**Kick-off memo: gas-plant inspection robot**

Refinery operators want fewer people on routine rounds in process units. We will build them a wheeled inspection robot with a sensor mast and a six-axis arm, 60 a year.

**Task**
- See in daylight and infrared, all round and from straight up to straight down; listen; detect gas; measure machine vibration with a laser.
- Arm: 5 kg payload, 800 mm reach from its shoulder, tool face to ISO 9409-1-50-4-M6.

**Route**
- Drive straight through 800 mm gangways, turn on the spot in a 1.3 m bay, and move sideways up to a machine.
- 1 m/s on the level, 10° ramps, 100 mm clear under everything between the wheels.
- The freight lifts allow 1,250 mm length, 1,300 mm height with the arm folded, and 240 kg.

**Duty**
- 48 V system, five hours a charge, recharged within five hours at a dock, with no exposed live contacts.

**Site**
- Zone 1 gas area, IEC 60079 series. Outdoors, IP65, -20 to +40 °C. Plant air is available at the dock.

**Rough handling**
- A dead robot is slung out from both sides: 1,050 N a side, with snatches of twice that.
- The lowest part of the front takes a 300 N push, the mast head a 150 N side pull.

**Our means**
We have a machine shop, sheet-metal and welding bays, printers and an assembly hall with a hoist. Regular suppliers cover extrusion, forging, plastic and rubber moulding, die, sand and investment casting, gear cutting, tube bending, heat treatment, coating and circuit boards. Motors, drives, sensors and certified electrical units come from catalogues.

Please come back with a layout, the sizing behind it, and a plain verdict on every figure above.

---

**What the route and the arm demand**

1. **Wheel loads.** At the 240 kg limit the robot weighs 2,354 N. A 10° ramp takes 409 N, and rolling at 3 % another 71 N. On 330 mm tyres that is 480 × 0.165 / 4 = 20 N m a wheel. On uneven ground a rigid body can stand on two diagonal wheels, which then need 40 N m and carry 1,180 N each.

2. **Arm loads.** At 900 mm, 5 kg asks 44 N m of the shoulder. About 13 kg of links, centred 510 mm out (an estimate), add 65, so 109 N m. The elbow needs about 45.

**Keeping gas away from ordinary electronics**

3. **A pressurised body, with a flameproof case for the battery.** One flameproof enclosure for everything loses on mass. The 200 mm wide battery case needs a 14 mm lid for its explosion test; a lid 584 mm wide needs 14 × 584 / 200 = 41 mm, or 52 kg. Clean air under slight pressure lets the body have 6 mm cast walls. The battery holds energy even when the air fails, so it sits in its own case with 13 mm walls and a 14 mm flame path.

4. **Purge before power.** Plant air enters at 71 l/min: 50 to the front of the body and 7 each to the tool, camera pod and scanner, so no branch is a dead end. Flow switches in those three branches and at the outlet must prove the flow for 12 minutes before battery and charger are enabled. A 1.7 litre bottle at 30 bar then makes up leakage. The regulator holds 5 mbar and the outlet opens at 120, so the air may warm by 115 / 1,018 × 293 = 33 K before any is lost.

**Turning in a 1.3 m bay**

5. **Four steered and driven wheels.** Skid steering is simpler, but scrubbing four tyres sideways takes about 0.8 × 2,354 × 0.3 = 565 N m. At half the 643 mm track that is 72 N m a wheel, over the 60 N m peak of the drive in point 6. Steering through ±95° also gives sideways travel.

6. **Motors inside, gears in the leg.** Hub motors would each need their own gas protection. A 400 W servo instead stands on the steering ring inside the body. Its shaft runs down a hollow spindle to a 15:30 bevel pair: 25 × 2 = 50:1, rated 30 N m, 60 peak. The servo turns with the leg, so steering does not drive the wheel.

7. **Steering torque.** The tyre's middle is 98.5 mm from the steering axis. With the wheel held, 0.8 × 589 × 0.0985 = 46 N m; rated 50. On two wheels it is 93, against 150 peak. A 200 W servo, 40:1 gearbox and 28:70 spur pair supply it. The 42CrMo4 spindle runs in two 45 × 75 × 20 taper roller bearings.

**A body that seals**

8. **Cast tub and lid, A356.** A welded box would need its many pads, threaded ports and bosses added one by one, each with a weld that could leak. At 60 a year sand casting pays. It asks for draft, 3 mm of stock on machined faces, and thick pads where fittings need 12 mm of thread. One 3.5 mm cord seals the flange.

9. **Battery low in the belly.** 48 V × 40 Ah = 1.92 kWh, or 384 W for five hours. A potted wireless receiver charges at 10 A: four hours. Lithium iron phosphate cells mustn't be charged below 0 °C, so a plain pack would take no charge in frost. This one has a 200 W heating film, which the receiver feeds until the cells are at 5 °C. From -20 °C, 17 kg at about 1 kJ/kg K take 17 × 25 = 425 kJ, or 35 minutes before losses; a charge at -20 °C has to be timed.

**Arm and mast**

10. **One joint design in two sizes.** A frameless motor, brake and 160:1 strain wave reducer surround a cable tube. Size 25 everywhere fails: 56 N m rated against 109 at the shoulder. Size 32 gives 137 there and at the base; size 25 serves the other four. The large brake holds 1.3 × 160 = 208 N m. Links are 51 mm tubes of 6061, bonded and screwed into a turned or milled piece at one end and screwed to the next joint's neck at the other.

11. **Pan and tilt by worm.** A stepper and a 60-tooth worm wheel lock themselves, so the head needs no brakes. At the housing's roof the 150 N pull acts 122 mm above the middle of the pan bearings, which are 10 mm apart: up to 1.9 kN on one, against a static rating of about 2.4. On a dome's side, 24 mm higher, it is 2.3: too close without the maker's own rating. Out at the camera's face the pull twists the pan gear with 150 × 0.21 = 31.5 N m, or 1.05 kN along the worm, whose 626 bearing takes about 0.5 at most. That needs a larger worm gear and thrust bearing, or a clutch that slips first. A slip ring allows endless panning and passes the purge air.

12. **Scanner under the driving camera, ahead of the body.** On the deck it would miss low obstacles. Here 300 N × 332 mm = 100 N m reaches the deck, about 0.9 kN on each rear M6, against a proof load of 11.6 in class 8.8. The glued joint of the scanner's window sees about 0.5 MPa.

13. **Two solid rails for lifting.** 1,050 N at the middle of a 510 mm span gives 134 N m, or 87 MPa in a 25 mm 6061 bar; a snatch gives 175. At the 240 kg limit each side takes 1,177 N, and a snatch gives 196.

**Cables and hoses**

- Supply, bus and one unbroken hose run through the arm's cable tubes. Travel motor leads have a loop for steering.
- All leads on the lid meet in one connector, reached through a 140 × 120 mm hand hole that also serves fuses and contactors.

**Making**

- Sand casting, then milling: tub, lid, carriers, battery case.
- Turning and milling from 6061: pods, rims, joint cases, mast and head. The hubs that carry seals are 7075, hard anodised.
- Turning and hobbing from 42CrMo4: shafts and steering gears. Worm wheels are phosphor bronze.
- Laser cutting: tray, service and cheek covers, gaskets. Tyres are moulded onto their rims; the sun hood is sintered PA12.
- Bought: servos, reducer kits, bearings, seals, battery, controllers, valves, sensors.

**Assembly**

1. Fit valves, switches and charging receiver to the tub's walls. Build hubs, spindles and pods into four legs; offer them up to the tub.
2. Fit steering plates, rings and motors from inside, then the wheels.
3. Fit tray and air system, then the battery.
4. Build mast and head, front column and arm on the lid, and wire them on the bench.
5. Lower the lid by hoist, screw it down, fit the rails, plug the connector through the hand hole and close it.
6. Purge, leak-test, zero the axes.

**Check against the brief**

| Target | Verdict |
|---|---|
| 800 mm gangway | Met: 700 mm with wheels straight |
| 1.3 m bay, sideways travel | Met: about 1.14 m swept; ±95° steering |
| Length 1,250 mm | Met: 1,125 mm with the camera panned and tilted to its farthest |
| Height 1,300 mm | Met: 1,161 mm over the head |
| 240 kg | Estimated 200 kg; to be weighed |
| 100 mm clearance | Met: 124 mm under the carriers |
| 1 m/s, 10° ramp | Met: 58 rpm; 20 of 30 N m on even ground, 40 of 60 peak on two wheels |
| 5 kg at 800 mm, ISO face | Met: 900 mm; 109 of 137 N m |
| Camera's view, sensors | Range met: endless pan, ±90° tilt; sensors fitted, to be tested |
| 48 V, five hours | 384 W available on average, less with cold cells; to be tested, at -20 °C too |
| Five-hour charge, no live contacts | No contacts: met, wireless. Charge: four hours at 10 A, nearer five with the electronics on; to be tested. Missed with the cells at -20 °C: warming them adds 35 minutes or more, which takes it past five hours |
| Zone 1, IP65, -20 to +40 °C | To be tested and certified. Tyres, radomes and sun hood exceed the 100 cm² of chargeable plastic or rubber that IEC 60079-0 allows in group IIB, so they need antistatic grades |
| Slinging | Rail met: 87 MPa, 175 in a snatch, against a proof stress of 240; posts and lid to be proof-loaded |
| 300 N and 150 N | Met by calculation at the scanner's foot and the head's housing; window bond, pan bearings with a pull on a dome, and the pan gear once strengthened, to be tested. Missed with a pull out at the camera: 1.05 kN on a worm bearing good for 0.5 |

**Trade-offs I accept**

- In an 800 mm gangway the wheels can steer only about 23° before a tyre touches the side.
- There is no suspension, so rough ground loads two wheels.
- Every start after a loss of pressure costs 12 minutes and needs plant air.

**Hazards to remove before release**

Besides the 150 N pull at the camera and the five-hour charge at -20 °C, which needs a receiver of more than 10 A with fuses and leads to suit, two needs are missed: the model below doesn't yet have the brakes' hand release or the person sensors that cut the wheel drives.

- The brakes have no hand release: a dead robot must be slung or forked, and someone pinned by a wheel or the arm can't wait for that. They need a release that works from outside without the battery, and can't ignite gas in a body that has lost its pressure; how the arm is then kept from falling, and the robot from rolling down a ramp, has to be worked out and tried.
- The scanner informs only the computer, the body hides its rear view, and the head camera that must cover it stops nothing. Zone 1 person sensors must cut the wheel drives whichever way the robot moves, yet let it through an 800 mm gangway and up to a machine; the safe speed each way has to be worked out from a measured stopping distance.

design.py (build123d, millimetres) builds the pieces and their assembly, and ends with product, the parts list, where each made piece names the folder of its shop programs. Its other words: bodies: what moves as one, the first standing still; joins: how the copies of a body hold; joints: a tree, each at 0 in the pose drawn; couples: gears, screws, belts and cables; rolls: how it runs on the floor; cables: drawn only; order: each copy with the way it comes from, and how far; show: about six seconds of the product at work; along: threaded on before the wire is fixed; yearly: how many are made in a year; spec: the ratings, loads, sizes and flows of such a product; drives: what moves each axis; tools: tool points with their payload. Part 1 of 5:

FILE: design.py
"""Pressurised inspection robot: four steered and driven wheels, a six-axis arm with a laser vibrometer, a pan-tilt head on a mast."""
import math
from types import SimpleNamespace as Sizes

from build123d import *


# ---------------------------------------------------------------- screws, fits and seals
PITCH = {2: 0.4, 2.5: 0.45, 3: 0.5, 4: 0.7, 5: 0.8, 6: 1, 8: 1.25}
CLEARANCE = {2.5: 2.9, 3: 3.4, 4: 4.5, 5: 5.5, 6: 6.6, 8: 9}
HEAD = {2.5: 4.5, 3: 5.5, 4: 7, 5: 8.5, 6: 10, 8: 13}
COUNTERBORE = {3: 6.5, 4: 8, 5: 10, 6: 11, 8: 15}
HEX_KEY = {2.5: 2, 3: 2.5, 4: 3, 5: 4, 6: 5, 8: 6}
G_QUARTER, G_PITCH = 13.157, 1.337  # air ports, G1/4
DRILL_POINT = math.tan(math.radians(20))  # height of a 140 degree point over its radius
SLIP, GLUE, PRESS, SEAT = 0.04, 0.06, 0.04, 0.01  # off a spigot, off a bonded shaft, on a pressed shaft, on a bearing seat
EASY, N7 = 0.15, 0.02  # off a large spigot, off the seat of a bearing's outer ring
EDGE, LEAD_IN = 0.5, 1
CORD, CORD_DEPTH, CORD_GROOVE, CORD_SEAT = 2, 1.5, 2.65, 6  # O-rings on spigots, and in seats so much wider than a cable's way
GASKET, SQUEEZED = 1, 0.8  # flat rubber; faces with neither gasket nor O-ring are closed with liquid flange sealant, which is not drawn
BONDED_SEALS = {"M6": (6.7, 11, 1), "M8": (8.7, 14, 1), "M12": (12.7, 18, 1.5), "M20": (20.7, 28, 1.5), "quarter inch": (13.7, 20.6, 2)}  # bore, outside, thickness
SEATS = {"M6": 16, "M12": 24, "M20": 40, "quarter inch": 34}  # across their milled seats on cast walls
X, Y, Z = Vector(1, 0, 0), Vector(0, 1, 0), Vector(0, 0, 1)
ABOVE = (Align.CENTER, Align.CENTER, Align.MIN)
FLIP = Rot(180, 0, 0)


def frame(origin, z_dir, x_dir=None):
    return Location(Plane(origin, x_dir=x_dir, z_dir=z_dir))


def ring(pcd, count, start=0, z=0, way=Z):
    """Mouths of holes on a bolt circle; each place's z points out of the metal."""
    return [frame(polar(pcd / 2, start + k * 360 / count, z), way) for k in range(count)]


def radial(d, angles, z):
    return [frame(polar(d / 2, angle, z), polar(1, angle)) for angle in angles]


def spots(points, z=0, way=Z):
    return [frame((x, y, z), way) for x, y in points]


def corners(x, y, centre=(0, 0)):
    return [(centre[0] + i * x, centre[1] + j * y) for j in (-1, 1) for i in (-1, 1)]


def polar(radius, angle, z=0):
    return Vector(radius * math.cos(math.radians(angle)), radius * math.sin(math.radians(angle)), z)


def raised(places, height):
    return [place * Pos(0, 0, height) for place in places]


def within(base, places):
    return [base * place for place in places]


def outline(points):
    """A face through (point, chamfer, radius) corners."""
    ends, edges = [], []
    for k, (point, bevel, radius) in enumerate(points):
        back, on = (points[k - 1][0] - point).normalized(), (points[(k + 1) % len(points)][0] - point).normalized()
        half = math.radians(back.get_angle(on)) / 2
        cut = bevel or radius / math.tan(half)
        ends.append((point + back * cut, point + on * cut))
        if radius:
            edges.append(Edge.make_three_point_arc(ends[-1][0], point + (back + on).normalized() * (radius / math.sin(half) - radius), ends[-1][1]))
        elif bevel:
            edges.append(Edge.make_line(*ends[-1]))
    edges += [Edge.make_line(a[1], b[0]) for a, b in zip(ends, ends[1:] + ends[:1]) if (a[1] - b[0]).length > 1e-6]
    return Face(Wire(edges))


def half_section(*points):
    """Half section of a round piece: each corner is (diameter, z), then its chamfer, then its radius."""
    return outline([(Vector(p[0] / 2, 0, p[1]), *(*p[2:], 0, 0)[:2]) for p in points])


def sleeve(bore, outside, z0, z1, edge=0):
    return half_section((bore, z0), (outside, z0, edge), (outside, z1, edge), (bore, z1))


def cord_groove(seat, z, way=1, play=SLIP):
    """The four corners of an O-ring groove in a spigot, from z on."""
    root, far = seat - 2 * CORD_DEPTH, z + way * CORD_GROOVE
    return (seat - play, z), (root, z), (root, far), (seat - play, far)


def hole(kind, size, depth, places, section, **drilling):
    """Cuts the section at each place; the other words say how it is drilled."""
    cutter = Solid.revolve(half_section(*[(0, 0)][:section[0][0] > 0], *section), 360, Axis.Z)
    add([place * cutter for place in places], mode=Mode.SUBTRACT)


def tapped(size, depth, places, through=False, pitch=None):
    pitch = pitch or PITCH[size]
    core, floor = round(size - pitch, 2 if size < 4 else 1), depth + 2 * pitch
    tail = [(0, -depth)] if through else [(core, -depth), (core, -floor), (0, -floor - DRILL_POINT * core / 2)]
    hole("tap", size, depth, places, [(size, 0), (size, -depth), *tail], through=through, pitch=pitch, core=core)


def drilled(d, depth, places, through=True, point=DRILL_POINT):
    hole("drill", d, depth, places, [(d, 0), (d, -depth), (0, -depth - (not through) * point * d / 2)], through=through)


def reamed(d, depth, places, through=False):
    tail = [(0, -depth)] if through else [(d - 0.2, -depth), (d - 0.2, -depth - 1), (0, -depth - 1 - DRILL_POINT * (d - 0.2) / 2)]
    hole("ream", d, depth, places, [(d, 0), (d, -depth), *tail], through=through)


def clearance(size, depth, places):
    drilled(CLEARANCE[size], depth, places)


def counterbored(size, depth, sink, places):
    d, wide = CLEARANCE[size], COUNTERBORE[size]
    hole("counterbore", d, depth, places, [(wide, 0), (wide, -sink), (d, -sink), (d, -depth), (0, -depth)], through=True, wide=wide, sink=sink)


def countersunk(size, depth, places, over=0.3):
    d, wide = CLEARANCE[size], 2.24 * size
    hole("countersink", d, depth, places, [(0, over), (wide + 2 * over, over), (d, (d - wide) / 2), (d, -depth), (0, -depth)], through=True, wide=wide)


def spot_faced(d, depth, places):
    hole("spot", d, depth, places, [(d, 0), (d, -depth), (0, -depth)], through=False)


def on_seal(size, seat):
    """Where the shoulder of a screw or fitting lies, over the seat of its bonded seal."""
    return seat * Pos(0, 0, BONDED_SEALS[size][2])


def sockets(size, depth, places):
    """Plain flat-bottomed holes: in a bought unit, or milled as pockets."""
    add([place * Solid.make_cylinder(size / 2, depth, Plane.XY.offset(-depth)) for place in places], mode=Mode.SUBTRACT)


def seal_seats(way, places):
    """An O-ring lies round the mouth of a cable's way."""
    sockets(way + CORD_SEAT, CORD_DEPTH, places)


def block(x0, x1, y0, y1, z0, z1, radius=0, mode=Mode.ADD):
    """A rectangle with round corners, extruded from z0 to z1."""
    with BuildSketch(Plane.XY.offset(z0)) as sketch:
        with Locations(((x0 + x1) / 2, (y0 + y1) / 2)):
            RectangleRounded(x1 - x0, y1 - y0, radius) if radius else Rectangle(x1 - x0, y1 - y0)
    extrude(sketch.sketch, z1 - z0, mode=mode)


def boss(d, z0, z1, points=((0, 0),), mode=Mode.ADD):
    with Locations(*[(x, y, min(z0, z1)) for x, y in points]):
        Cylinder(d / 2, abs(z1 - z0), align=ABOVE, mode=mode)


def drafted(width, length, radius, z0, z1, draft, edge=0, centre=(0, 0)):
    """A cast form that narrows from z0 to z1, its far edge rounded."""
    with BuildPart() as form:
        with BuildSketch(Plane.XY.offset(z0)):
            with Locations(centre):
                RectangleRounded(width, length, radius)
        with BuildSketch(Plane.XY.offset(z1)):
            less = abs(z1 - z0) * math.tan(math.radians(draft))
            with Locations(centre):
                RectangleRounded(width - 2 * less, length - 2 * less, radius - less)
        loft(ruled=True)
        if edge:
            fillet(form.faces().sort_by(Axis.Z)[-1 if z1 > z0 else 0].edges(), edge)
    return form.part


def cast_boss(d, z0, z1, points, draft=4):
    """Bosses of diameter d at z1 that widen toward their root at z0."""
    root = d + 2 * abs(z1 - z0) * math.tan(math.radians(draft))
    cone = Solid.revolve(half_section((0, z0), (root, z0), (d, z1), (0, z1)), 360, Axis.Z)
    add([Pos(x, y) * cone for x, y in points])


def keyseat(width, length, floor, z):
    """A keyseat on the +x side of a shaft, its middle at z."""
    with BuildSketch(Plane((floor, 0, z), x_dir=Z, z_dir=X)) as sketch:
        SlotOverall(length, width)
    extrude(sketch.sketch, 2 * width, mode=Mode.SUBTRACT)


def hexagon_end(across, z0, z1):
    """Six flats on a shaft's end."""
    with BuildSketch(Plane.XY.offset(z0)) as sketch:
        Circle(across)
        RegularPolygon((across - SLIP / 2) / 2, 6, major_radius=False, mode=Mode.SUBTRACT)
    extrude(sketch.sketch, z1 - z0, mode=Mode.SUBTRACT)


def keyway(width, reach, z0, z1):
    block(0, reach, -width / 2, width / 2, z0, z1, mode=Mode.SUBTRACT)


def involute(radius, base):
    angle = math.acos(min(base / radius, 1))
    return math.tan(angle) - angle


def half_tooth(radius, module, teeth, backlash):
    """Half the angle that a 20 degree tooth fills at this radius, in degrees."""
    pitch, base = module * teeth / 2, module * teeth / 2 * math.cos(math.radians(20))
    return math.degrees((math.pi * module / 2 - backlash) / (2 * pitch) + involute(pitch, base) - involute(radius, base))


def gear_outline(module, teeth, backlash):
    """Involute teeth, the first gap on +x."""
    pitch = module * teeth / 2
    tip, root = pitch + module, pitch - 1.25 * module
    foot = max(root + 0.3 * module, pitch * math.cos(math.radians(20)))
    flank = [(r, half_tooth(r, module, teeth, backlash)) for r in (foot, (foot + tip) / 2, tip)]
    toe, edges = flank[0][1] + math.degrees(0.2 * module / root), []
    for k in range(teeth):
        middle = (k + 0.5) * 360 / teeth
        for side in (-1, 1):
            edges.append(Edge.make_three_point_arc(*[polar(r, middle + side * half) for r, half in flank]))
            edges.append(Edge.make_line(polar(root, middle + side * toe), polar(foot, middle + side * flank[0][1])))
        edges.append(Edge.make_three_point_arc(*[polar(tip, middle + side * flank[2][1]) for side in (-1, 0, 1)]))
        edges.append(Edge.make_line(polar(root, middle + toe), polar(root, middle + 360 / teeth - toe)))
    return Face(Wire(edges))


# ---------------------------------------------------------------- standard parts
def hex_socket(across, top, depth):
    with BuildSketch(Plane.XY.offset(top)) as sketch:
        RegularPolygon(across / 2, 6, major_radius=False)
    extrude(sketch.sketch, -depth, mode=Mode.SUBTRACT)


def hexagon(across, z0, z1):
    with BuildSketch(Plane.XY.offset(z0)) as sketch:
        RegularPolygon(across / 2, 6, major_radius=False)
    extrude(sketch.sketch, z1 - z0)


def make_cap_screw(d, length):  # ISO 4762
    with BuildPart() as screw:
        revolve(half_section((0, -length), (d, -length, 0.1 * d), (d, 0), (HEAD[d], 0), (HEAD[d], d, 0.1 * d), (0, d)))
        hex_socket(HEX_KEY[d], d, 0.55 * d)
    return screw.part


def make_button_screw(d, length):  # ISO 7380
    wide = min(1.9 * d, 1.75 * max(d, 6))
    with BuildPart() as screw:
        revolve(half_section((0, -length), (d, -length, 0.1 * d), (d, 0), (wide, 0), (wide, 0.1 * d), (0.8 * wide, 0.35 * d), (0.8 * d, 0.55 * d), (0, 0.55 * d)))
        hex_socket({3: 2, 4: 2.5, 5: 3, 6: 4, 8: 5}[d], 0.55 * d, 0.35 * d)
    return screw.part


def make_countersunk_screw(d, length):  # ISO 10642
    with BuildPart() as screw:
        revolve(half_section((0, -length), (d, -length, 0.1 * d), (d, -0.62 * d), (2.24 * d, 0), (0, 0)))
        hex_socket({3: 2, 4: 2.5, 5: 3, 6: 4}[d], 0, 0.44 * d)
    return screw.part


def make_set_screw(d, length):  # ISO 4026
    with BuildPart() as screw:
        revolve(half_section((0, -length), (d, -length, 0.15 * d), (d, 0), (0, 0)))
        hex_socket(d / 2, 0, 0.6 * d)
    return screw.part


def make_ring(bore, outside, height, edge=0):
    """Washers, spacers, dowels and round windows, standing on z = 0."""
    with BuildPart() as part:
        revolve(sleeve(bore, outside, 0, height, edge))
    return part.part


def make_o_ring(bore, cord=CORD):
    with BuildPart() as part:
        Torus((bore + cord) / 2, cord / 2)
    return part.part


def make_key(width, length):  # DIN 6885 A, lying on the keyseat's floor at x = 0
    with BuildPart() as key:
        with BuildSketch(Plane((0, 0, 0), x_dir=Z, z_dir=X)):
            SlotOverall(length, width)
        extrude(amount=width)
    return key.part


def make_circlip(groove, thickness, wide, lug):  # DIN 471
    gap = 0.22 * groove
    with BuildPart() as clip:
        with BuildSketch():
            with Locations((0, 0.2 * wide)):
                Circle(groove / 2 + 0.8 * wide)
            Rectangle(3 * gap, groove / 2 + lug, align=(Align.CENTER, Align.MAX))
            Circle(groove / 2 + lug, mode=Mode.INTERSECT)
            Circle(groove / 2, mode=Mode.SUBTRACT)
            Rectangle(gap, groove, align=(Align.CENTER, Align.MAX), mode=Mode.SUBTRACT)
            with Locations((-gap, -groove / 2 - 0.3 * lug), (gap, -groove / 2 - 0.3 * lug)):
                Circle(0.8, mode=Mode.SUBTRACT)
        extrude(amount=thickness)
    return clip.part


def race(bore, outside):
    return bore + 0.32 * (outside - bore)


def raceway(d, width):
    """The corners of the balls' groove, which holds one ring to the other along the shaft."""
    return (d, 0.25 * width), (d - 0.3 * width, 0.5 * width, 0, 0.4 * width), (d, 0.75 * width)


def make_inner_ring(bore, outside, width):
    with BuildPart() as part:
        revolve(half_section((bore, 0, 0.3), (race(bore, outside), 0), *raceway(race(bore, outside), width), (race(bore, outside), width), (bore, width, 0.3)))
    return part.part


def make_outer_ring(bore, outside, width):  # with the balls and shields
    with BuildPart() as part:
        inner, rim = race(bore, outside) + 0.1, outside - 0.3 * (outside - bore)
        revolve(half_section((inner, 0.3), (rim, 0.3), (rim, 0), (outside, 0, 0.2), (outside, width, 0.2), (rim, width), (rim, width - 0.3), (inner, width - 0.3), *raceway(inner, width)[::-1]))
    return part.part


def make_lip_seal(shaft, outside, width):
    """Its closed side on z = 0; a dust lip and a main lip touch the shaft."""
    step = (outside - shaft) / 10
    with BuildPart() as seal:
        revolve(half_section((shaft + 2 * step, 0), (outside, 0, 0.3), (outside, width, 0.3), (outside - 2.5 * step, width), (outside - 2.5 * step, 0.3 * width), (shaft + 4 * step, 0.3 * width),
                             (shaft + 4 * step, 0.9 * width), (shaft + 1.5 * step, 0.9 * width), (shaft, 0.75 * width), (shaft, 0.65 * width), (shaft + 1.5 * step, 0.35 * width), (shaft, 0.2 * width), (shaft, 0.1 * width)))
    return seal.part


# ---------------------------------------------------------------- wheel module: about its steering axis, +x outboard, z from the ground
STEER_X, STEER_Y = 223, 300
TYRE_D, TYRE_W, TYRE_IN = 330, 57, 70
AXLE_Z = TYRE_D / 2
POD_D, POD_FOOT, POD_SEAT = 126, 216, 340
# Everything inside pod, carrier and tub
PAD_TOP, POD_SPIGOT, POD_TOP, POD_SKIRT, POD_WAIST = 352, 90, 358, 96, 68
POD_SCREWS, POD_RING = ring(106, 6, 30, POD_SEAT), 116  # the O-ring lies outside the screws
TAPER = Sizes(bore=45, outside=75, width=20, cup=15.5)  # 32009
LOWER_CONE, UPPER_CONE = 243, 356  # their back faces
POD_SEAL, POD_SEAL_Z = (60, 80, 8), 233
CARRIER_TOP, CARRIER_NECK, CARRIER_D, CARRIER_END, CARRIER_TAPER_Z = 218, 92, 82, 66, 204
CARRIER_SLANT, CARRIER_CROWN = 28, 250  # the inboard face, from upright; its crown is the draft
CARRIER_SPIGOT, CARRIER_STEP, CARRIER_THROAT, CARRIER_THROAT_END, CARRIER_BORE, CARRIER_FLOOR = 60, 203, 40, 176, 64, 3
SPINDLE_FLANGE, SPINDLE_BORE, SPINDLE_PILOT, SPINDLE_TOP = 8, 25, 42.5, 370
SPINDLE_FOOT, NUT_PITCH, NUT_D, NUT_H, SPINDLE_PCD, RING_PCD = 205, 1.5, 65, 10, 78, 34
SPINDLE_SCREWS = ring(SPINDLE_PCD, 6, 30, CARRIER_TOP)
RING_SCREWS = ring(RING_PCD, 6, 0, SPINDLE_TOP)
RING_DOWELS = spots([tuple(polar(RING_PCD / 2, a))[:2] for a in (30, 150, 210)], SPINDLE_TOP)  # they carry the steering torque, and fit one way only
CARRIER_DOWEL, DOWEL_DEPTH = ring(SPINDLE_PCD, 1, 0, CARRIER_TOP), 6.5  # it sets the wheel's zero
SHAFT_BEARING, HUB_BEARING, HUB_SEAL = (15, 35, 11), (25, 52, 15), (35, 52, 7)  # 6202, 6205
INNER_HUB_X, OUTER_HUB_X, HUB_SEAL_X, CARTRIDGE_FLANGE, CARTRIDGE_NOSE = 33, 62, 80, 6, 62
BEVEL = Sizes(module=2, pinion=15, wheel=30, face=10, backlash=0.12)
PINION_HEX, PINION_FACE, WHEEL_HEX, WHEEL_FACE = 11, 22, 17, 12  # the gears sit on hexagons; faces: from the apex
PINION_END, WHEEL_END = 13, 20  # the shafts' ends as turned
SHAFT_D, SHAFT_SOCKET, SHAFT_TOP = 18, 23, 374
HUB_FLANGE_D, HUB_FLANGE_X, HUB_FACE_X, HUB_PILOT = 100, 90, 100, 50
CARTRIDGE_SCREWS = ring(73, 5, 36, CARRIER_END)
WHEEL_SCREWS = ring(80, 5, 0, HUB_FACE_X)  # wheel face: 50 pilot, five M8 on 80
RIM_D, RIM_WALL, RIM_WEB, RIM_INSET, RIM_WINDOW, TREAD_BLOCKS = 276, 5, 8, 3, 50, 30
SPUR = Sizes(module=1.5, ring=70, pinion=28, backlash=0.1)
SPUR_CENTRES = SPUR.module * (SPUR.ring + SPUR.pinion) / 2
RING_FOOT, RING_TOP, RING_WEB, MAGNET = 367, 384, 5.5, (84, 98, 3)
SERVO = Sizes(side=60, corner=80, pilot=50, pcd=70, shaft=14, reach=35, collar=5, flange=8, gearbox=76, key=5)  # 60 mm servo face
TRAVEL_MOTOR, STEER_MOTOR = 150, 126  # each with its brake
PLATE_TOP, PLATE_R, PLATE_FLAT, SEAT_TOP, SEAT_ROOF, SEAT_HALF, SEAT_NOSE, SEAT_LEGS = 362, 60, 54, 402, 17, 32, 30, 10
PLATE_SINK = 4.5
STOP_PIN = Sizes(d=6, long=16, deep=10)
STOP_PINS = spots([tuple(polar(46, a))[:2] for a in (-53, 53)], RING_TOP)  # they meet the servo seat's nose just past the steering range
READER_AT = Rot(0, 0, 120) * Pos(52, 0, PLATE_TOP)
READER_SCREWS = spots([(3, -9), (3, 9)])
SEAT_DOWELS = [(-SPUR_CENTRES - 10, -28), (-SPUR_CENTRES - 10, 28)]
SERVO_SCREWS = ring(SERVO.pcd, 4, 45)
STEER_SERVO_AT = Pos(-SPUR_CENTRES, 0, SEAT_TOP)
AXLE = frame((0, 0, AXLE_Z), X, -Z)  # pieces on the axle are built along z


def make_pod():
    low, high, cup = LOWER_CONE + TAPER.width, UPPER_CONE - TAPER.width, TAPER.outside - N7
    with BuildPart() as pod:
        revolve(half_section((POD_SKIRT, POD_FOOT, EDGE), (POD_D, POD_FOOT, 0, 3), (POD_D, POD_SEAT, EDGE), (POD_SPIGOT - EASY, POD_SEAT),
                             (POD_SPIGOT - EASY, POD_TOP, LEAD_IN), (cup, POD_TOP, EDGE), (cup, high), (POD_WAIST, high), (POD_WAIST, low), (cup, low),
                             (cup, POD_SEAL_Z + POD_SEAL[2], EDGE), (POD_SEAL[1], POD_SEAL_Z + POD_SEAL[2]), (POD_SEAL[1], POD_SEAL_Z, EDGE), (POD_SKIRT, POD_SEAL_Z)))
        tapped(6, 16, POD_SCREWS)
    return pod.part


def make_spindle():
    flange, seat, thread_end = CARRIER_TOP + SPINDLE_FLANGE, SPINDLE_FOOT + SHAFT_BEARING[2], UPPER_CONE + NUT_H + EDGE
    with BuildPart() as spindle:
        revolve(half_section((SHAFT_BEARING[1] - N7, SPINDLE_FOOT, EDGE), (CARRIER_SPIGOT - SLIP, SPINDLE_FOOT, LEAD_IN), *cord_groove(CARRIER_SPIGOT, SPINDLE_FOOT + 4),
                             (CARRIER_SPIGOT - SLIP, CARRIER_TOP), (CARRIER_NECK, CARRIER_TOP, EDGE), (CARRIER_NECK, flange, EDGE), (POD_SEAL[0], flange, 0, 1.5), (POD_SEAL[0], LOWER_CONE, LEAD_IN),
                             (TAPER.bore + 2 * SEAT, LOWER_CONE), (TAPER.bore + 2 * SEAT, LOWER_CONE + TAPER.width), (TAPER.bore, LOWER_CONE + TAPER.width + 1), (TAPER.bore, thread_end),
                             (SPINDLE_PILOT - SLIP, thread_end + 1.2), (SPINDLE_PILOT - SLIP, SPINDLE_TOP, EDGE),
                             (SPINDLE_BORE, SPINDLE_TOP), (SPINDLE_BORE, seat + 1), (SHAFT_BEARING[1] - 5, seat + 1), (SHAFT_BEARING[1] - 5, seat), (SHAFT_BEARING[1] - N7, seat)))
        clearance(5, SPINDLE_FLANGE, raised(SPINDLE_SCREWS, SPINDLE_FLANGE))
        tapped(5, 12, RING_SCREWS)
        reamed(5, DOWEL_DEPTH, RING_DOWELS)
        reamed(5, SPINDLE_FLANGE, raised(CARRIER_DOWEL, SPINDLE_FLANGE), through=True)
    return spindle.part


def carrier_casting(stock=0):
    """An elbow from the pod's foot to the axle, cut off aslant on its inboard side."""
    keel = AXLE_Z - CARRIER_D / 2
    slope = Vector(-math.sin(math.radians(CARRIER_SLANT)), 0, math.cos(math.radians(CARRIER_SLANT)))
    with BuildPart() as casting:
        revolve(half_section((0, AXLE_Z - 12), (CARRIER_D - 12, AXLE_Z - 12), (CARRIER_NECK, CARRIER_TAPER_Z, 0, 30), (CARRIER_NECK, CARRIER_TOP + stock), (0, CARRIER_TOP + stock)))
        with Locations(AXLE * Pos(0, 0, -CARRIER_NECK / 2)):
            Cylinder(CARRIER_D / 2, CARRIER_NECK / 2 + CARRIER_END + stock, align=ABOVE)
        with Locations(frame(Vector(-1, 0, keel) + Y.cross(slope) * CARRIER_CROWN, slope, Y)):
            Cylinder(CARRIER_CROWN, 2 * CARRIER_CROWN, mode=Mode.INTERSECT)
    return casting.part


def make_carrier():
    with BuildPart() as carrier:
        add(carrier_casting())
        revolve(half_section((0, CARRIER_THROAT_END), (CARRIER_THROAT, CARRIER_THROAT_END), (CARRIER_THROAT, CARRIER_STEP), (CARRIER_SPIGOT, CARRIER_STEP),
                             (CARRIER_SPIGOT, CARRIER_TOP - EDGE), (CARRIER_SPIGOT + 2 * EDGE, CARRIER_TOP), (0, CARRIER_TOP)), mode=Mode.SUBTRACT)
        revolve(AXLE * half_section((0, CARRIER_FLOOR), (CARRIER_BORE, CARRIER_FLOOR), (CARRIER_BORE, CARRIER_END - EDGE), (CARRIER_BORE + 2 * EDGE, CARRIER_END), (0, CARRIER_END)),
                Axis((0, 0, AXLE_Z), X), mode=Mode.SUBTRACT)
        tapped(5, 9.5, SPINDLE_SCREWS)
        reamed(5, DOWEL_DEPTH, CARRIER_DOWEL)
        tapped(4, 12, within(AXLE, CARTRIDGE_SCREWS))
    return carrier.part


def make_hub_cartridge():
    back, rib, flange, nose = INNER_HUB_X - 1, INNER_HUB_X + HUB_BEARING[2], CARRIER_END + CARTRIDGE_FLANGE, HUB_SEAL_X + HUB_SEAL[2]
    seat = HUB_BEARING[1] - N7
    with BuildPart() as cartridge:
        revolve(half_section((seat, back, EDGE), (CARRIER_BORE - SLIP, back, LEAD_IN), *cord_groove(CARRIER_BORE, CARRIER_END - 10), (CARRIER_BORE - SLIP, CARRIER_END),
                             (CARRIER_D, CARRIER_END, EDGE), (CARRIER_D, flange, EDGE), (CARTRIDGE_NOSE, flange), (CARTRIDGE_NOSE, nose, EDGE), (seat, nose, EDGE),
                             (seat, OUTER_HUB_X), (HUB_BEARING[1] - 6, OUTER_HUB_X), (HUB_BEARING[1] - 6, rib), (seat, rib)))
        clearance(4, CARTRIDGE_FLANGE, raised(CARTRIDGE_SCREWS, CARTRIDGE_FLANGE))
    return cartridge.part


def make_hub_spacer():
    with BuildPart() as spacer:
        revolve(sleeve(HUB_BEARING[0] + 0.2, 32, INNER_HUB_X + HUB_BEARING[2], OUTER_HUB_X, EDGE))
    return spacer.part


def make_axle():
    shoulder, web = OUTER_HUB_X + HUB_BEARING[2], HUB_FACE_X - HUB_FLANGE_X
    with BuildPart() as axle:
        revolve(half_section((0, WHEEL_FACE + 0.2), (WHEEL_END, WHEEL_FACE + 0.2, EDGE), (WHEEL_END, INNER_HUB_X + 0.2), (HUB_BEARING[0] + SEAT, INNER_HUB_X + 0.2, EDGE),
                             (HUB_BEARING[0] + SEAT, shoulder), (HUB_SEAL[0], shoulder, LEAD_IN), (HUB_SEAL[0], HUB_FLANGE_X, 0, 1.5), (HUB_FLANGE_D, HUB_FLANGE_X, EDGE),
                             (HUB_FLANGE_D, HUB_FACE_X, EDGE), (HUB_PILOT - EASY, HUB_FACE_X), (HUB_PILOT - EASY, HUB_FACE_X + RIM_WEB, LEAD_IN), (0, HUB_FACE_X + RIM_WEB)))
        hexagon_end(WHEEL_HEX, WHEEL_FACE, INNER_HUB_X + 0.2)
        tapped(8, 16, spots([(0, 0)], WHEEL_FACE + 0.2, -Z))
        tapped(8, web, WHEEL_SCREWS, through=True)
        drilled(9, web, raised(CARTRIDGE_SCREWS, HUB_FACE_X - CARRIER_END))  # the driver reaches the cartridge's screws through these
    return axle.part


def make_rim():
    inner, outer, bore, web = TYRE_IN + RIM_INSET, TYRE_IN + TYRE_W - RIM_INSET, RIM_D - 2 * RIM_WALL, HUB_FACE_X + RIM_WEB
    with BuildPart() as rim:
        revolve(half_section((HUB_PILOT, HUB_FACE_X, EDGE), (bore, HUB_FACE_X, 0, 4), (bore, inner, LEAD_IN), (RIM_D, inner), (RIM_D, outer), (bore, outer, LEAD_IN), (bore, web, 0, 4), (HUB_PILOT, web, EDGE)))
        clearance(8, RIM_WEB, raised(WHEEL_SCREWS, RIM_WEB))
        with Locations((0, 0, web)):
            with PolarLocations(RIM_D / 3, 5, 36):
                Hole(RIM_WINDOW / 2)
    return rim.part


def make_tyre():
    near, far = TYRE_IN, TYRE_IN + TYRE_W
    with BuildPart() as tyre:
        revolve(half_section((RIM_D, near + RIM_INSET), (RIM_D + 16, near, 0, 8), (TYRE_D - 26, near, 0, 20), (TYRE_D, near + 5, 0, 5), (TYRE_D, far - 5, 0, 5), (TYRE_D - 26, far, 0, 20),
                             (RIM_D + 16, far, 0, 8), (RIM_D, far - RIM_INSET)))
        for z, start in ((near, 0), (far, 180 / TREAD_BLOCKS)):  # staggered grooves in the shoulders
            with Locations((0, 0, z)):
                with PolarLocations(TYRE_D / 2, TREAD_BLOCKS, start):
                    Box(8, 5, 0.75 * TYRE_W, mode=Mode.SUBTRACT)
    return tyre.part


def make_drive_shaft():
    foot, shoulder, socket = AXLE_Z + PINION_FACE + 0.2, SPINDLE_FOOT + SHAFT_BEARING[2], RING_TOP - SERVO.reach - 2
    with BuildPart() as shaft:
        revolve(half_section((0, foot), (PINION_END, foot, EDGE), (PINION_END, SPINDLE_FOOT + 0.2), (SHAFT_BEARING[0] + SEAT, SPINDLE_FOOT + 0.2, EDGE), (SHAFT_BEARING[0] + SEAT, shoulder),
                             (SHAFT_D, shoulder), (SHAFT_D, socket - 10), (SHAFT_SOCKET, socket - 5), (SHAFT_SOCKET, SHAFT_TOP, EDGE), (SERVO.shaft, SHAFT_TOP, EDGE), (SERVO.shaft, socket), (0, socket)))
        hexagon_end(PINION_HEX, foot, SPINDLE_FOOT + 0.2)
        keyseat(SERVO.key, 50, SERVO.shaft / 2 - 2, SHAFT_TOP)  # an open slot for the gearbox's key
        tapped(5, 12, spots([(0, 0)], foot, -Z))
    return shaft.part


def make_bevel_gear(teeth, mate, front, back, across, hub, first_gap):
    """A straight bevel gear, its apex at the origin."""
    m, cone = BEVEL.module, math.atan2(teeth, mate)
    far = m * math.hypot(teeth, mate) / 2
    near, virtual = 1 - BEVEL.face / far, teeth / math.cos(cone)
    back_cone = lambda rise, scale=1: (scale * (m * teeth + 2 * rise * math.cos(cone)), scale * (far * math.cos(cone) - rise * math.sin(cone)))
    with BuildPart() as gear:
        heel = back_cone(-2 * m)
        revolve(half_section((0, front), (back_cone(-1.3 * m, near)[0], front), back_cone(m, near), back_cone(m), heel, (hub, heel[1] + 1), (hub, back, EDGE), (0, back)))
        line = Vector(math.sin(cone), 0, math.cos(cone))
        rays = []
        for side in (-1, 1):
            for rise in [m * f for f in (-1.25, -0.55, -0.2, 0.15, 0.55, 1.1)][::side]:
                d, z = back_cone(rise)
                rays.append(polar(d / 2, side * (180 / teeth - half_tooth(m * virtual / 2 + rise, m, virtual, BEVEL.backlash) / math.cos(cone)), z))
        rays.append(polar(back_cone(2 * m)[0] / 2, 0, back_cone(2 * m)[1]))
        gap = Solid.make_loft([Wire.make_polygon([ray * (scale * far / ray.dot(line)) for ray in rays]) for scale in (near - 0.1, 1.1)], ruled=True)
        add([Rot(0, 0, first_gap + k * 360 / teeth) * gap for k in range(teeth)], mode=Mode.SUBTRACT)
        hex_socket(across, back, back)
    return gear.part


def make_bevel_pinion():
    return make_bevel_gear(BEVEL.pinion, BEVEL.wheel, PINION_FACE, SPINDLE_FOOT - AXLE_Z, PINION_HEX, 21, 0)


def make_bevel_wheel():
    return make_bevel_gear(BEVEL.wheel, BEVEL.pinion, WHEEL_FACE, INNER_HUB_X, WHEEL_HEX, 33, 180 / BEVEL.wheel)


def make_steering_ring():
    web = SPINDLE_TOP + RING_WEB
    with BuildPart() as gear:
        extrude(Pos(0, 0, RING_FOOT) * gear_outline(SPUR.module, SPUR.ring, SPUR.backlash), RING_TOP - RING_FOOT, dir=Z)
        revolve(half_section((0, RING_FOOT), (SPINDLE_PILOT + 4, RING_FOOT), (SPINDLE_PILOT, RING_FOOT + 1.2), (SPINDLE_PILOT, SPINDLE_TOP), (SPINDLE_BORE, SPINDLE_TOP), (SPINDLE_BORE, web), (SERVO.pilot, web),
                             (SERVO.pilot, RING_TOP - EDGE), (SERVO.pilot + 2 * EDGE, RING_TOP), (0, RING_TOP)), mode=Mode.SUBTRACT)
        clearance(5, RING_WEB, raised(RING_SCREWS, RING_WEB))
        reamed(5, RING_WEB, raised(RING_DOWELS, RING_WEB), through=True)
        tapped(5, 11, raised(SERVO_SCREWS, RING_TOP))
        reamed(STOP_PIN.d, STOP_PIN.deep, STOP_PINS)
    return gear.part


def make_steering_pinion():
    foot, top = SEAT_TOP - SERVO.reach - 0.2, SEAT_TOP - SERVO.collar
    with BuildPart() as gear:
        extrude(Pos(0, 0, foot) * gear_outline(SPUR.module, SPUR.pinion, SPUR.backlash), RING_TOP + 1 - foot, dir=Z)
        revolve(half_section((0, RING_TOP), (28, RING_TOP), (28, top, EDGE), (0, top)))
        boss(SERVO.shaft, foot, top, mode=Mode.SUBTRACT)
        keyway(SERVO.key, SERVO.shaft / 2 + 2.3, foot, top)
    return gear.part


def make_steering_plate():
    thick, tail = PLATE_TOP - PAD_TOP, -SPUR_CENTRES - SEAT_HALF
    with BuildPart() as plate:
        with BuildSketch(Plane.XY.offset(PAD_TOP)) as shape:
            Circle(PLATE_R)
            Rectangle(-tail, 2 * SEAT_HALF, align=(Align.MAX, Align.CENTER))
            with Locations((PLATE_FLAT, 0)):
                Rectangle(PLATE_R, 2 * PLATE_R, align=(Align.MIN, Align.CENTER), mode=Mode.SUBTRACT)
            fillet(shape.vertices().filter_by(lambda v: abs(v.Y) > 1), 8)
            Circle(POD_SPIGOT / 2, mode=Mode.SUBTRACT)
        extrude(amount=thick)
        counterbored(6, thick, PLATE_SINK, raised(POD_SCREWS, PLATE_TOP - POD_SEAT))
        drilled(20, thick, spots([(-SPUR_CENTRES, 0)], PLATE_TOP))  # room for the pinion's screw
        tapped(5, thick, within(Pos(-SPUR_CENTRES, 0, PLATE_TOP), SERVO_SCREWS[1:3]), through=True)
        tapped(3, thick, within(READER_AT, READER_SCREWS), through=True)
        reamed(4, thick, spots(SEAT_DOWELS, PLATE_TOP), through=True)
    return plate.part


def make_steering_seat():
    """A bridge over the pinion that carries the steering servo."""
    height = SEAT_TOP - PLATE_TOP
    with BuildPart() as seat:
        block(-SEAT_HALF, SEAT_NOSE, -SEAT_HALF, SEAT_HALF, -height, 0, 4)
        block(SEAT_LEGS, SEAT_HALF, -SEAT_HALF, SEAT_HALF, -height, -SEAT_ROOF, mode=Mode.SUBTRACT)
        boss(SERVO.pilot, -height, 0, mode=Mode.SUBTRACT)
        clearance(5, height, SERVO_SCREWS[1:3])
        tapped(5, SEAT_ROOF, SERVO_SCREWS[::3], through=True)
        reamed(4, 7, spots([(x + SPUR_CENTRES, y) for x, y in SEAT_DOWELS], -height, -Z))
    return seat.part


def make_servo_case(motor):
    """Planetary gearbox and servo motor, 60 mm frame; the face on z = 0, the shaft down."""
    half, joint, top = SERVO.side / 2, SERVO.gearbox, SERVO.gearbox + motor
    with BuildPart() as case:
        block(-half, half, -half, half, 0, top)
        boss(SERVO.corner, 0, top, mode=Mode.INTERSECT)
        revolve(sleeve(SERVO.side - 1, 2 * SERVO.side, SERVO.flange, joint - 22), mode=Mode.SUBTRACT)  # the round ring gear
        for z in (joint, top - 26):  # seams at the motor's face and the encoder's cap
            revolve(sleeve(SERVO.side - 2, 2 * SERVO.side, z, z + 1), mode=Mode.SUBTRACT)
        sockets(11, top - SERVO.flange, raised(SERVO_SCREWS, top))  # fluted corners
        sockets(CLEARANCE[5], SERVO.flange, raised(SERVO_SCREWS, SERVO.flange))
        revolve(sleeve(0, SERVO.pilot - SLIP, -3, 0, EDGE))
        boss(17.2, -3, 10, mode=Mode.SUBTRACT)
        boss(36.2, 10, 30, mode=Mode.SUBTRACT)
        boss(20, top, top + 14)  # keyed hybrid plug: phases, brake, encoder
    return case.part


def make_servo_output():
    with BuildPart() as shaft:
        revolve(half_section((0, -SERVO.reach), (SERVO.shaft - SLIP / 2, -SERVO.reach, EDGE), (SERVO.shaft - SLIP / 2, -SERVO.collar), (17, -SERVO.collar), (17, 10), (36, 10), (36, 29.8), (0, 29.8)))  # with the planet carrier
        with BuildSketch(Plane((SERVO.shaft / 2 - 3, 0, -SERVO.reach + 13), x_dir=Z, z_dir=X)):
            SlotOverall(22, SERVO.key)
        extrude(amount=SERVO.key)
        sockets(6, 16, spots([(0, 0)], -SERVO.reach, -Z))
    return shaft.part


def make_taper_cup():  # its back on z = 0
    with BuildPart() as cup:
        revolve(half_section((TAPER.outside - 12, 0), (TAPER.outside, 0, LEAD_IN), (TAPER.outside, TAPER.cup), (TAPER.outside - 4, TAPER.cup)))
    return cup.part


def make_taper_cone():  # with its rollers and cage
    with BuildPart() as cone:
        revolve(half_section((TAPER.bore, 0), (TAPER.bore + 8, 0), (TAPER.bore + 8, 1.5), (TAPER.outside - 11.4, 1.5), (TAPER.outside - 4.2, TAPER.cup), (POD_SEAL[0], TAPER.cup + 2), (POD_SEAL[0], TAPER.width), (TAPER.bore, TAPER.width, LEAD_IN)))
    return cone.part


def make_lock_nut():  # KM 9
    with BuildPart() as nut:
        revolve(half_section((TAPER.bore, 0), (NUT_D - 9, 0), (NUT_D, 2.5), (NUT_D, NUT_H, EDGE), (TAPER.bore, NUT_H)))
        with PolarLocations(NUT_D / 2, 4):
            Box(5, 6, 2 * NUT_H, mode=Mode.SUBTRACT)
    return nut.part


def make_steering_reader():
    with BuildPart() as reader:
        block(-9, 7, -13, 13, 0, 1.5, 2)
        sockets(CLEARANCE[3], 1.5, raised(READER_SCREWS, 1.5))
    return reader.part


# ---------------------------------------------------------------- tub and lid: in the robot's own frame
TUB_W, TUB_L, TUB_R, TUB_FLOOR, SPLIT, WALL, TUB_DRAFT = 584, 804, 60, 342, 583, 6, 1
FLANGE_OUT, FLANGE_T = 13, 10
FLANGE_IN = 4  # a lip inside the tub's flange leaves 6 of land beside the seal's groove
ENTRY, ENTRY_PITCH, ENTRY_LONG = 20, 1.5, 12  # threaded entries, M20 x 1.5
SCREW_PAD, PAD_SLOPE, SEAT_CUTTER = 3.5, 40, 100  # pads inside the walls give each port its length of thread; a side cutter mills the seats
BELLY_W, BELLY_L, BELLY_FLOOR = 314, 214, 222  # its length lets the tyres swing past
DECK, DECK_T, LID_W, LID_L, LID_R, LID_DRAFT = 672, 7, 580, 800, 54, 2
LID_PITCH, LID_INSET = 86, 7
SEAL_CORD, SEAL_GROOVE, SEAL_DEPTH, SEAL_INSET = 3.5, 4.5, 2.7, 14.5
POD_GROOVE = (POD_RING - 1, POD_RING - 1 + 2 * CORD_GROOVE)
TRAY_Z, TRAY_T, CASE_SEAT = 362, 4, 232
MODULES = {"front left": (-1, -1), "front right": (1, -1), "rear left": (-1, 1), "rear right": (1, 1)}
MODULE_AT = {name: Pos(i * STEER_X, j * STEER_Y) * Rot(0, 0, 90 - 90 * i) for name, (i, j) in MODULES.items()}
TRAY_FEET = corners(250, 205) + corners(88, 362)
CASE_FEET = corners(110, 55)
RIM_W, RIM_L, RIM_R = TUB_W + 2 * FLANGE_OUT, TUB_L + 2 * FLANGE_OUT, TUB_R + FLANGE_OUT
LID_SEAL = (RIM_W - 2 * SEAL_INSET, RIM_L - 2 * SEAL_INSET, RIM_R - SEAL_INSET)
LID_CORNER = polar(RIM_R - LID_INSET, 45) + Vector(RIM_W / 2 - RIM_R, RIM_L / 2 - RIM_R)
LID_SCREWS = spots([p for k in (0.5, 1.5, 2.5) for p in corners(k * LID_PITCH, RIM_L / 2 - LID_INSET)]
                   + [p for k in (0.5, 1.5, 2.5, 3.5) for p in corners(RIM_W / 2 - LID_INSET, k * LID_PITCH)] + corners(LID_CORNER.X, LID_CORNER.Y), SPLIT)
RIGHT_WALL = Pos(TUB_W / 2, 0, SPLIT - FLANGE_T) * Rot(0, TUB_DRAFT, 0) * frame((0, 0, 0), X, Y)  # on the outside: x along the robot, y up
CHARGER_AT = RIGHT_WALL * Pos(0, -135)
CHARGER_FEET, CHARGER_LEAD, CHARGER_LOOP = corners(115, 65, (0, 10)), (0, 75), (55, 75)  # its power and its enable loop have an entry each
CHARGER_SEATS = within(CHARGER_AT, spots(CHARGER_FEET, -WALL - SCREW_PAD, -Z))
LEAD_SEAT, LOOP_SEAT = within(CHARGER_AT, spots([CHARGER_LEAD, CHARGER_LOOP], -ENTRY_LONG, -Z))
INNER_SEATS = [(LEAD_SEAT, "M20", ENTRY_LONG - WALL), (LOOP_SEAT, "M12", ENTRY_LONG - WALL)] + [(seat, "M6", SCREW_PAD) for seat in CHARGER_SEATS]  # place, seal, height of its pad
PORT_ROW = Sizes(at=frame((0, 399, 503), Y, -X), seal="quarter inch", pitch=50, count=6)  # purge inlet, battery's outlet, two pressure switches, relief and fill valves
SWITCH_ROW = Sizes(at=frame((0, 398, 453), Y, -X), seal="M20", pitch=60, count=3)  # key switch, lamp, reset button
REAR_PORTS, REAR_ENTRIES = ([row.at * Pos((k - (row.count - 1) / 2) * row.pitch, 0) for k in range(row.count)] for row in (PORT_ROW, SWITCH_ROW))
MAIN_SWITCH_AT, REAR_LAMP, RESET_AT = REAR_ENTRIES
ARM_X, ARM_Y, MAST_Y, NOSE_Y = 0, 90, 320, -368
ARM_PILOT, MAST_PILOT, NOSE_WAY, DECK_WAY, DECK_SEAL = 50, 50, 24, 12, 5
DECK_BORES, RAMP = {(ARM_X, ARM_Y): ARM_PILOT, (0, MAST_Y): MAST_PILOT}, Sizes(deep=2.2, angle=20)  # the ramp leads a foot's O-ring into its bore
ARM_BOLTS = within(Pos(ARM_X, ARM_Y), ring(132, 4, 45, DECK))  # arm base: four M8 on 132
ARM_DOWEL = spots([(ARM_X, ARM_Y - 66)], DECK)
MAST_BOLTS = within(Pos(0, MAST_Y), ring(108, 4, 45, DECK))
NOSE_BOLTS = spots(corners(42, 18, (0, NOSE_Y + 8)), DECK)
RADOMES, RADOME_PCD = corners(243, 340), 44
RADOME_SCREWS = ring(RADOME_PCD, 3, 90)
DETECTOR_AT, DETECTOR_SCREWS = Pos(-40, -140, DECK), spots(corners(32, 38))
STAND_AT, STAND_SCREWS = Pos(124, -162, DECK), spots([(-20, 0), (20, 0)])
DECK_WAYS, NOSE_WAY_AT = spots(RADOMES, DECK) + [DETECTOR_AT], Pos(0, NOSE_Y, DECK)
STOP_AT, MICROPHONE_WAY = Pos(-225, 40, DECK), STAND_AT * Pos(39, 70)  # the lead rises behind the stand's upright
PURGE_OUTLET_AT = Pos(-180, 370, DECK)
SERVICE = Sizes(wide=140, long=120, lap=14, radius=12, thick=3)  # a hand hole over the fuses and the contactors, beside the deck connector
SERVICE_AT = Pos(-178, 215, DECK)
SERVICE_X, SERVICE_Y = (SERVICE.wide + SERVICE.lap) / 2, (SERVICE.long + SERVICE.lap) / 2
SERVICE_SCREWS = spots(corners(SERVICE_X, SERVICE.long / 3) + corners(SERVICE.wide / 3, SERVICE_Y) + [(i * SERVICE_X, 0) for i in (-1, 1)] + [(0, j * SERVICE_Y) for j in (-1, 1)])
LINK = Sizes(long=140, wide=40, high=85, ear=6, leads=634)  # every lead on the lid ends in this connector
LINK_AT, LINK_SCREWS = Pos(-178, 85, DECK - DECK_T), spots([(i * (LINK.long / 2 + LINK.ear), 0) for i in (-1, 1)], 0, -Z)
RAIL_Z, RAIL_POST_Y, POST_D, POST_SPIGOT, POST_SINK = 654, 255, 22, 13, 3  # each post's spigot takes its shear
POST_SEAT = Sizes(x=286, half=12, radius=8)  # milled flat in the cast wall
LID_SIDE = frame((POST_SEAT.x, 0, RAIL_Z), X, Y)
RAIL_AT = [LID_SIDE, Rot(0, 0, 180) * LID_SIDE]
RAIL_POSTS = spots([(-RAIL_POST_Y, 0), (RAIL_POST_Y, 0)])
RIB_T, RIB_H, CAST_STOCK = 5, 22, 3  # the stock is milled off the faces of the castings


def wall_pad(top, seal, high, stock=0, row=0):
    """A pad inside a wall, for one port or a row of that length."""
    across = SEATS[seal] + 2 * (high + 1) * math.tan(math.radians(PAD_SLOPE))
    add(top * drafted(across + row, across, across / 2 - 2, -high - 1, stock, PAD_SLOPE))


def tub_room(stock):
    """What the core leaves free: it narrows under the flange's lip."""
    under = SPLIT - FLANGE_T
    rounded = lambda grow: (TUB_W + 2 * grow, TUB_L + 2 * grow, TUB_R + grow)
    wall = -WALL - math.tan(math.radians(TUB_DRAFT)) * FLANGE_IN
    with BuildPart() as room:
        add(drafted(*rounded(wall), under - FLANGE_IN, TUB_FLOOR + WALL, TUB_DRAFT, 4))
        add(drafted(*rounded(wall), under - FLANGE_IN, under, 45))
        add(drafted(*rounded(wall - FLANGE_IN), under, SPLIT + stock, -TUB_DRAFT))
    return room.part


def tub_casting(stock=0):
    """Flange, pod seats, pads and bosses stand proud by the stock."""
    under, inside = SPLIT - FLANGE_T, TUB_FLOOR + WALL
    with BuildPart() as tub:
        add(drafted(TUB_W, TUB_L, TUB_R, under, TUB_FLOOR, TUB_DRAFT, WALL))
        add(drafted(RIM_W + stock / 10, RIM_L + stock / 10, RIM_R + stock / 20, SPLIT + stock, under, 2.9, 2))
        add(drafted(BELLY_W, BELLY_L, 24, TUB_FLOOR, BELLY_FLOOR, TUB_DRAFT, WALL))
        cast_boss(POD_D, inside, POD_SEAT - stock, corners(STEER_X, STEER_Y), 2)
        add(tub_room(stock), mode=Mode.SUBTRACT)
        add(drafted(BELLY_W - 2 * WALL, BELLY_L - 2 * WALL, 18, inside, BELLY_FLOOR + WALL, TUB_DRAFT, 4), mode=Mode.SUBTRACT)
        for x, y in corners(STEER_X - 26, STEER_Y):  # pads under the steering plates
            add(drafted(164, 116, 50, inside - 1, PAD_TOP + stock, 5, centre=(x, y)))
        cast_boss(20, inside - 1, TRAY_Z + stock, TRAY_FEET)
        cast_boss(30, BELLY_FLOOR + WALL - 1, CASE_SEAT + stock, CASE_FEET)
        for row in (PORT_ROW, SWITCH_ROW):
            wall_pad(row.at * Pos(0, 0, -ENTRY_LONG) * FLIP, row.seal, 8, row=(row.count - 1) * row.pitch)
        for seat in INNER_SEATS:
            wall_pad(*seat, stock)
    return tub.part


def seal_line(width, line):
    """The band in a flange that holds a lid's cord; the line is its middle: width, length, corner radius."""
    with BuildSketch() as band:
        for side, mode in ((width / 2, Mode.ADD), (-width / 2, Mode.SUBTRACT)):
            RectangleRounded(line[0] + 2 * side, line[1] + 2 * side, line[2] + side, mode=mode)
    return band.sketch

def make_tub():
    with BuildPart() as tub:
        add(tub_casting())
        extrude(Pos(0, 0, SPLIT) * seal_line(SEAL_GROOVE, LID_SEAL), -SEAL_DEPTH, mode=Mode.SUBTRACT)
        boss(POD_SPIGOT, POD_SEAT, PAD_TOP, corners(STEER_X, STEER_Y), mode=Mode.SUBTRACT)
        add([Pos(x, y, POD_SEAT) * make_ring(*POD_GROOVE, CORD_DEPTH) for x, y in corners(STEER_X, STEER_Y)], mode=Mode.SUBTRACT)
        tapped(6, FLANGE_T, LID_SCREWS, through=True)
        clearance(6, PAD_TOP - POD_SEAT, [at * place * FLIP for at in MODULE_AT.values() for place in POD_SCREWS])
        counterbored(8, CASE_SEAT - BELLY_FLOOR, 1, spots(CASE_FEET, BELLY_FLOOR, -Z))
        tapped(6, 11, spots(TRAY_FEET, TRAY_Z))
        for row in (PORT_ROW, SWITCH_ROW):
            with BuildSketch(Plane.XY.offset(row.at.position.Z)):
                with Locations((0, row.at.position.Y + SEAT_CUTTER / 2)):
                    SlotCenterToCenter((row.count - 1) * row.pitch + SEATS[row.seal], SEAT_CUTTER)
            extrude(amount=SEATS[row.seal] / 2, both=True, mode=Mode.SUBTRACT)
        clearance(6, WALL + SCREW_PAD, within(CHARGER_AT, spots(CHARGER_FEET)))
        tapped(ENTRY, ENTRY_LONG, [CHARGER_AT * Pos(*CHARGER_LEAD)] + REAR_ENTRIES, through=True, pitch=ENTRY_PITCH)
        tapped(12, ENTRY_LONG, [CHARGER_AT * Pos(*CHARGER_LOOP)], through=True, pitch=ENTRY_PITCH)
        tapped(G_QUARTER, ENTRY_LONG, REAR_PORTS, through=True, pitch=G_PITCH)
    return tub.part


def lid_casting(stock=0):
    ledge, under, grow = SPLIT + FLANGE_T, DECK - DECK_T, math.tan(math.radians(LID_DRAFT)) * (FLANGE_T + stock) - WALL
    centres = lambda places: [(p.position.X, p.position.Y) for p in places]
    with BuildPart() as lid:
        add(drafted(LID_W, LID_L, LID_R, ledge, DECK + CAST_STOCK, LID_DRAFT, 5 + CAST_STOCK))
        block(-LID_W, LID_W, -LID_L, LID_L, DECK + stock, DECK + 2 * CAST_STOCK, mode=Mode.SUBTRACT)
        add(drafted(RIM_W + stock / 10, RIM_L + stock / 10, RIM_R + stock / 20, SPLIT - stock, ledge, 2.9, 1))
        add(drafted(LID_W + 2 * grow, LID_L + 2 * grow, LID_R + grow, SPLIT - stock, under, LID_DRAFT, 4), mode=Mode.SUBTRACT)
        for y in (-210, ARM_BOLTS[0].position.Y, ARM_BOLTS[2].position.Y - 20):  # ribs
            add(drafted(LID_W - 12, RIB_T + 2, 3, under + 1, under - RIB_H, 2.5, centre=(0, y)))
        for x in (-90, 90):
            add(drafted(RIB_T + 2, LID_L - 12, 3, under + 1, under - RIB_H, 2.5, centre=(x, 0)))
        cast_boss(20, under + 1, DECK - 22, centres(ARM_BOLTS))
        cast_boss(15, under + 1, DECK - 20, centres(MAST_BOLTS + NOSE_BOLTS + within(STAND_AT, STAND_SCREWS)))
        cast_boss(ENTRY + 14, under + 1, DECK - ENTRY_LONG, centres([STOP_AT, PURGE_OUTLET_AT]))
        cast_boss(24, under + 1, DECK - ENTRY_LONG, centres([MICROPHONE_WAY]))
        for x, y in corners(LID_W / 2 - 22, RAIL_POST_Y):  # bosses behind the rails' posts
            add(drafted(38, 36, 4, under + 1, RAIL_Z - 16, 3, centre=(x, y)))
    return lid.part


def deck_spigot(d, z):
    """The corners of a spigot that goes down through the deck from z, with its O-ring's groove."""
    return (d - EASY, z - DECK_T, EDGE), *cord_groove(d, z - DECK_SEAL, play=EASY), (d - EASY, z)


def post_seats():
    across = 2 * (POST_SEAT.half + POST_SEAT.radius)
    with BuildSketch() as seats:
        with Locations(*corners(POST_SEAT.x + across / 4, RAIL_POST_Y)):
            RectangleRounded(across / 2, across, POST_SEAT.radius)
    return seats.sketch


def make_lid():
    with BuildPart() as lid:
        add(lid_casting())
        for centre, d in DECK_BORES.items():
            mouth = d + 2 * RAMP.deep * math.tan(math.radians(RAMP.angle))
            bore = half_section((0, DECK - DECK_T), (d, DECK - DECK_T), (d, DECK - RAMP.deep), (mouth, DECK), (0, DECK))
            revolve(Pos(*centre) * bore, Axis(centre, Z), mode=Mode.SUBTRACT)
        clearance(6, FLANGE_T, within(Pos(), [place * FLIP for place in LID_SCREWS]))
        tapped(8, 15, ARM_BOLTS)
        reamed(6, DECK_T, ARM_DOWEL, through=True)
        tapped(6, 15, MAST_BOLTS + NOSE_BOLTS)
        tapped(4, DECK_T, [Pos(x, y, DECK) * place for x, y in RADOMES for place in RADOME_SCREWS], through=True)
        tapped(5, DECK_T, within(DETECTOR_AT, DETECTOR_SCREWS), through=True)
        tapped(5, 10, within(STAND_AT, STAND_SCREWS))
        for way, places in ((DECK_WAY, DECK_WAYS), (NOSE_WAY, [NOSE_WAY_AT])):
            drilled(way, DECK_T, places)
            seal_seats(way, places)
        tapped(ENTRY, ENTRY_LONG, [STOP_AT, PURGE_OUTLET_AT], through=True, pitch=ENTRY_PITCH)
        with BuildSketch(Plane(SERVICE_AT)):
            RectangleRounded(SERVICE.wide, SERVICE.long, SERVICE.radius)
        extrude(amount=-DECK_T, mode=Mode.SUBTRACT)
        cover = within(SERVICE_AT, SERVICE_SCREWS)
        tapped(4, DECK_T + 1, [cover.pop(2)])  # this one ends in a rail's boss
        tapped(4, DECK_T, cover + [LINK_AT * place * Pos(0, 0, -DECK_T) * FLIP for place in LINK_SCREWS], through=True)
        tapped(12, ENTRY_LONG, [MICROPHONE_WAY], through=True, pitch=ENTRY_PITCH)
        posts = [side * post for side in RAIL_AT for post in RAIL_POSTS]
        extrude(Pos(0, 0, RAIL_Z - POST_SEAT.half) * post_seats(), DECK - RAIL_Z + POST_SEAT.half, mode=Mode.SUBTRACT)
        drilled(POST_SPIGOT, POST_SINK + EDGE, posts, through=False, point=0.6)
        tapped(8, 24, posts)
    return lid.part


def service_plate(thick):
    x, y = SERVICE.wide / 2 + SERVICE.lap, SERVICE.long / 2 + SERVICE.lap
    block(-x, x, -y, y, 0, thick, SERVICE.radius + SERVICE.lap)
    clearance(4, thick, raised(SERVICE_SCREWS, thick))


def make_service_cover():
    with BuildPart() as cover:
        service_plate(SERVICE.thick)
    return cover.part


def make_service_gasket():  # drawn at its free thickness
    with BuildPart() as gasket:
        service_plate(GASKET)
        block(-SERVICE.wide / 2, SERVICE.wide / 2, -SERVICE.long / 2, SERVICE.long / 2, 0, GASKET, SERVICE.radius, Mode.SUBTRACT)
    return gasket.part


def make_deck_connector():
    """It hangs from z = 0. The lid's leads enter its fixed half; the plug of the tub's harness latches under it, and is drawn with it"""
    x, y = LINK.long / 2, LINK.wide / 2
    with BuildPart() as link:
        block(-x - 2 * LINK.ear, x + 2 * LINK.ear, -y / 2, y / 2, -UNIT_FOOT, 0, 2)
        block(-x, x, -y, y, -LINK.high, 0, 3)
        block(-x / 2, x / 2, -y - 3, y + 3, 16 - LINK.high, 24 - LINK.high, 2)
        sockets(CLEARANCE[4], UNIT_FOOT, raised(LINK_SCREWS, UNIT_FOOT))
    return link.part


def make_cord_seal(line):
    """A ring of cord, drawn in its groove."""
    with BuildPart() as cord:
        extrude(seal_line(SEAL_CORD, line), SEAL_CORD)
        fillet(cord.edges().filter_by(lambda e: abs(e.tangent_at(0).Z) < 0.1), 0.45 * SEAL_CORD)
    return cord.part


# ---------------------------------------------------------------- arm joint, in two sizes: the output looks up +z from the front face, the flat toward +x
# The inside of the joints
RATIO, SPLINE_HOLES = 160, 12
ROTOR_BEARING, TUBE_BEARING, WAVE_WASHER, WAVES = (25, 32, 4), (15, 21, 4), (29.2, 31.8, 1.2), 4  # 6705, 6702; the washer bears on the outer ring alone
CABLE_TUBE, CABLE_BORE, ROTOR_BORE, GENERATOR_BORE, BRAKE_BORE = 15, 12, 16.5, 20, 27
INPUT_SEAL, SEAT_RIB, ABUTMENT = (28, 35, 4), 1, 30  # the seal keeps the reducer's grease off the brake
SEAL_W, SEAT_FLANGE, REAR_WALL_T, REAR_BORE, LEDGE_D, LEDGE_H, CHAMBER, HUB_FLOOR = 4, 3, 7, 29, 46, 3, 9, 3.5
SHIM_GAP, SHIM_NIP = 0.2, 0.025  # the stack closes metal to metal; peeled shims nip the output bearing's rings, whatever their width
PORT_OFFSET, PORT_D, PORT_SLOT, LEAD_WAY = 18, 10, 4.5, 5
BOARD_D, BOARD_BORE, BOARD_T, BOARD_NOTCH, BOARD_SPACER = 66, 14, 1.6, 10, (2.7, 5, 2)
OUTPUT_TRACK, ROTOR_TRACK = Sizes(outside=29, chip=11.2), Sizes(bore=30.5, outside=44, chip=18.4)  # the encoders' rings, and the radius at which each is read
CHIP_T, CHIP_GAP = 0.9, 0.4
NECK_DOWELS, NECK_DOWEL_DEPTH = [(-13, 10), (13, 10)], 4.5
DRAW = 0.1  # a socket's countersinks lie so far beyond their threads: the screws draw its floor onto the hub's face
BOARD_SCREWS = ring(58, 3, 90, 0, -Z)
RADIAL_ANGLES = (45, 90, 135, 225, 270, 315)
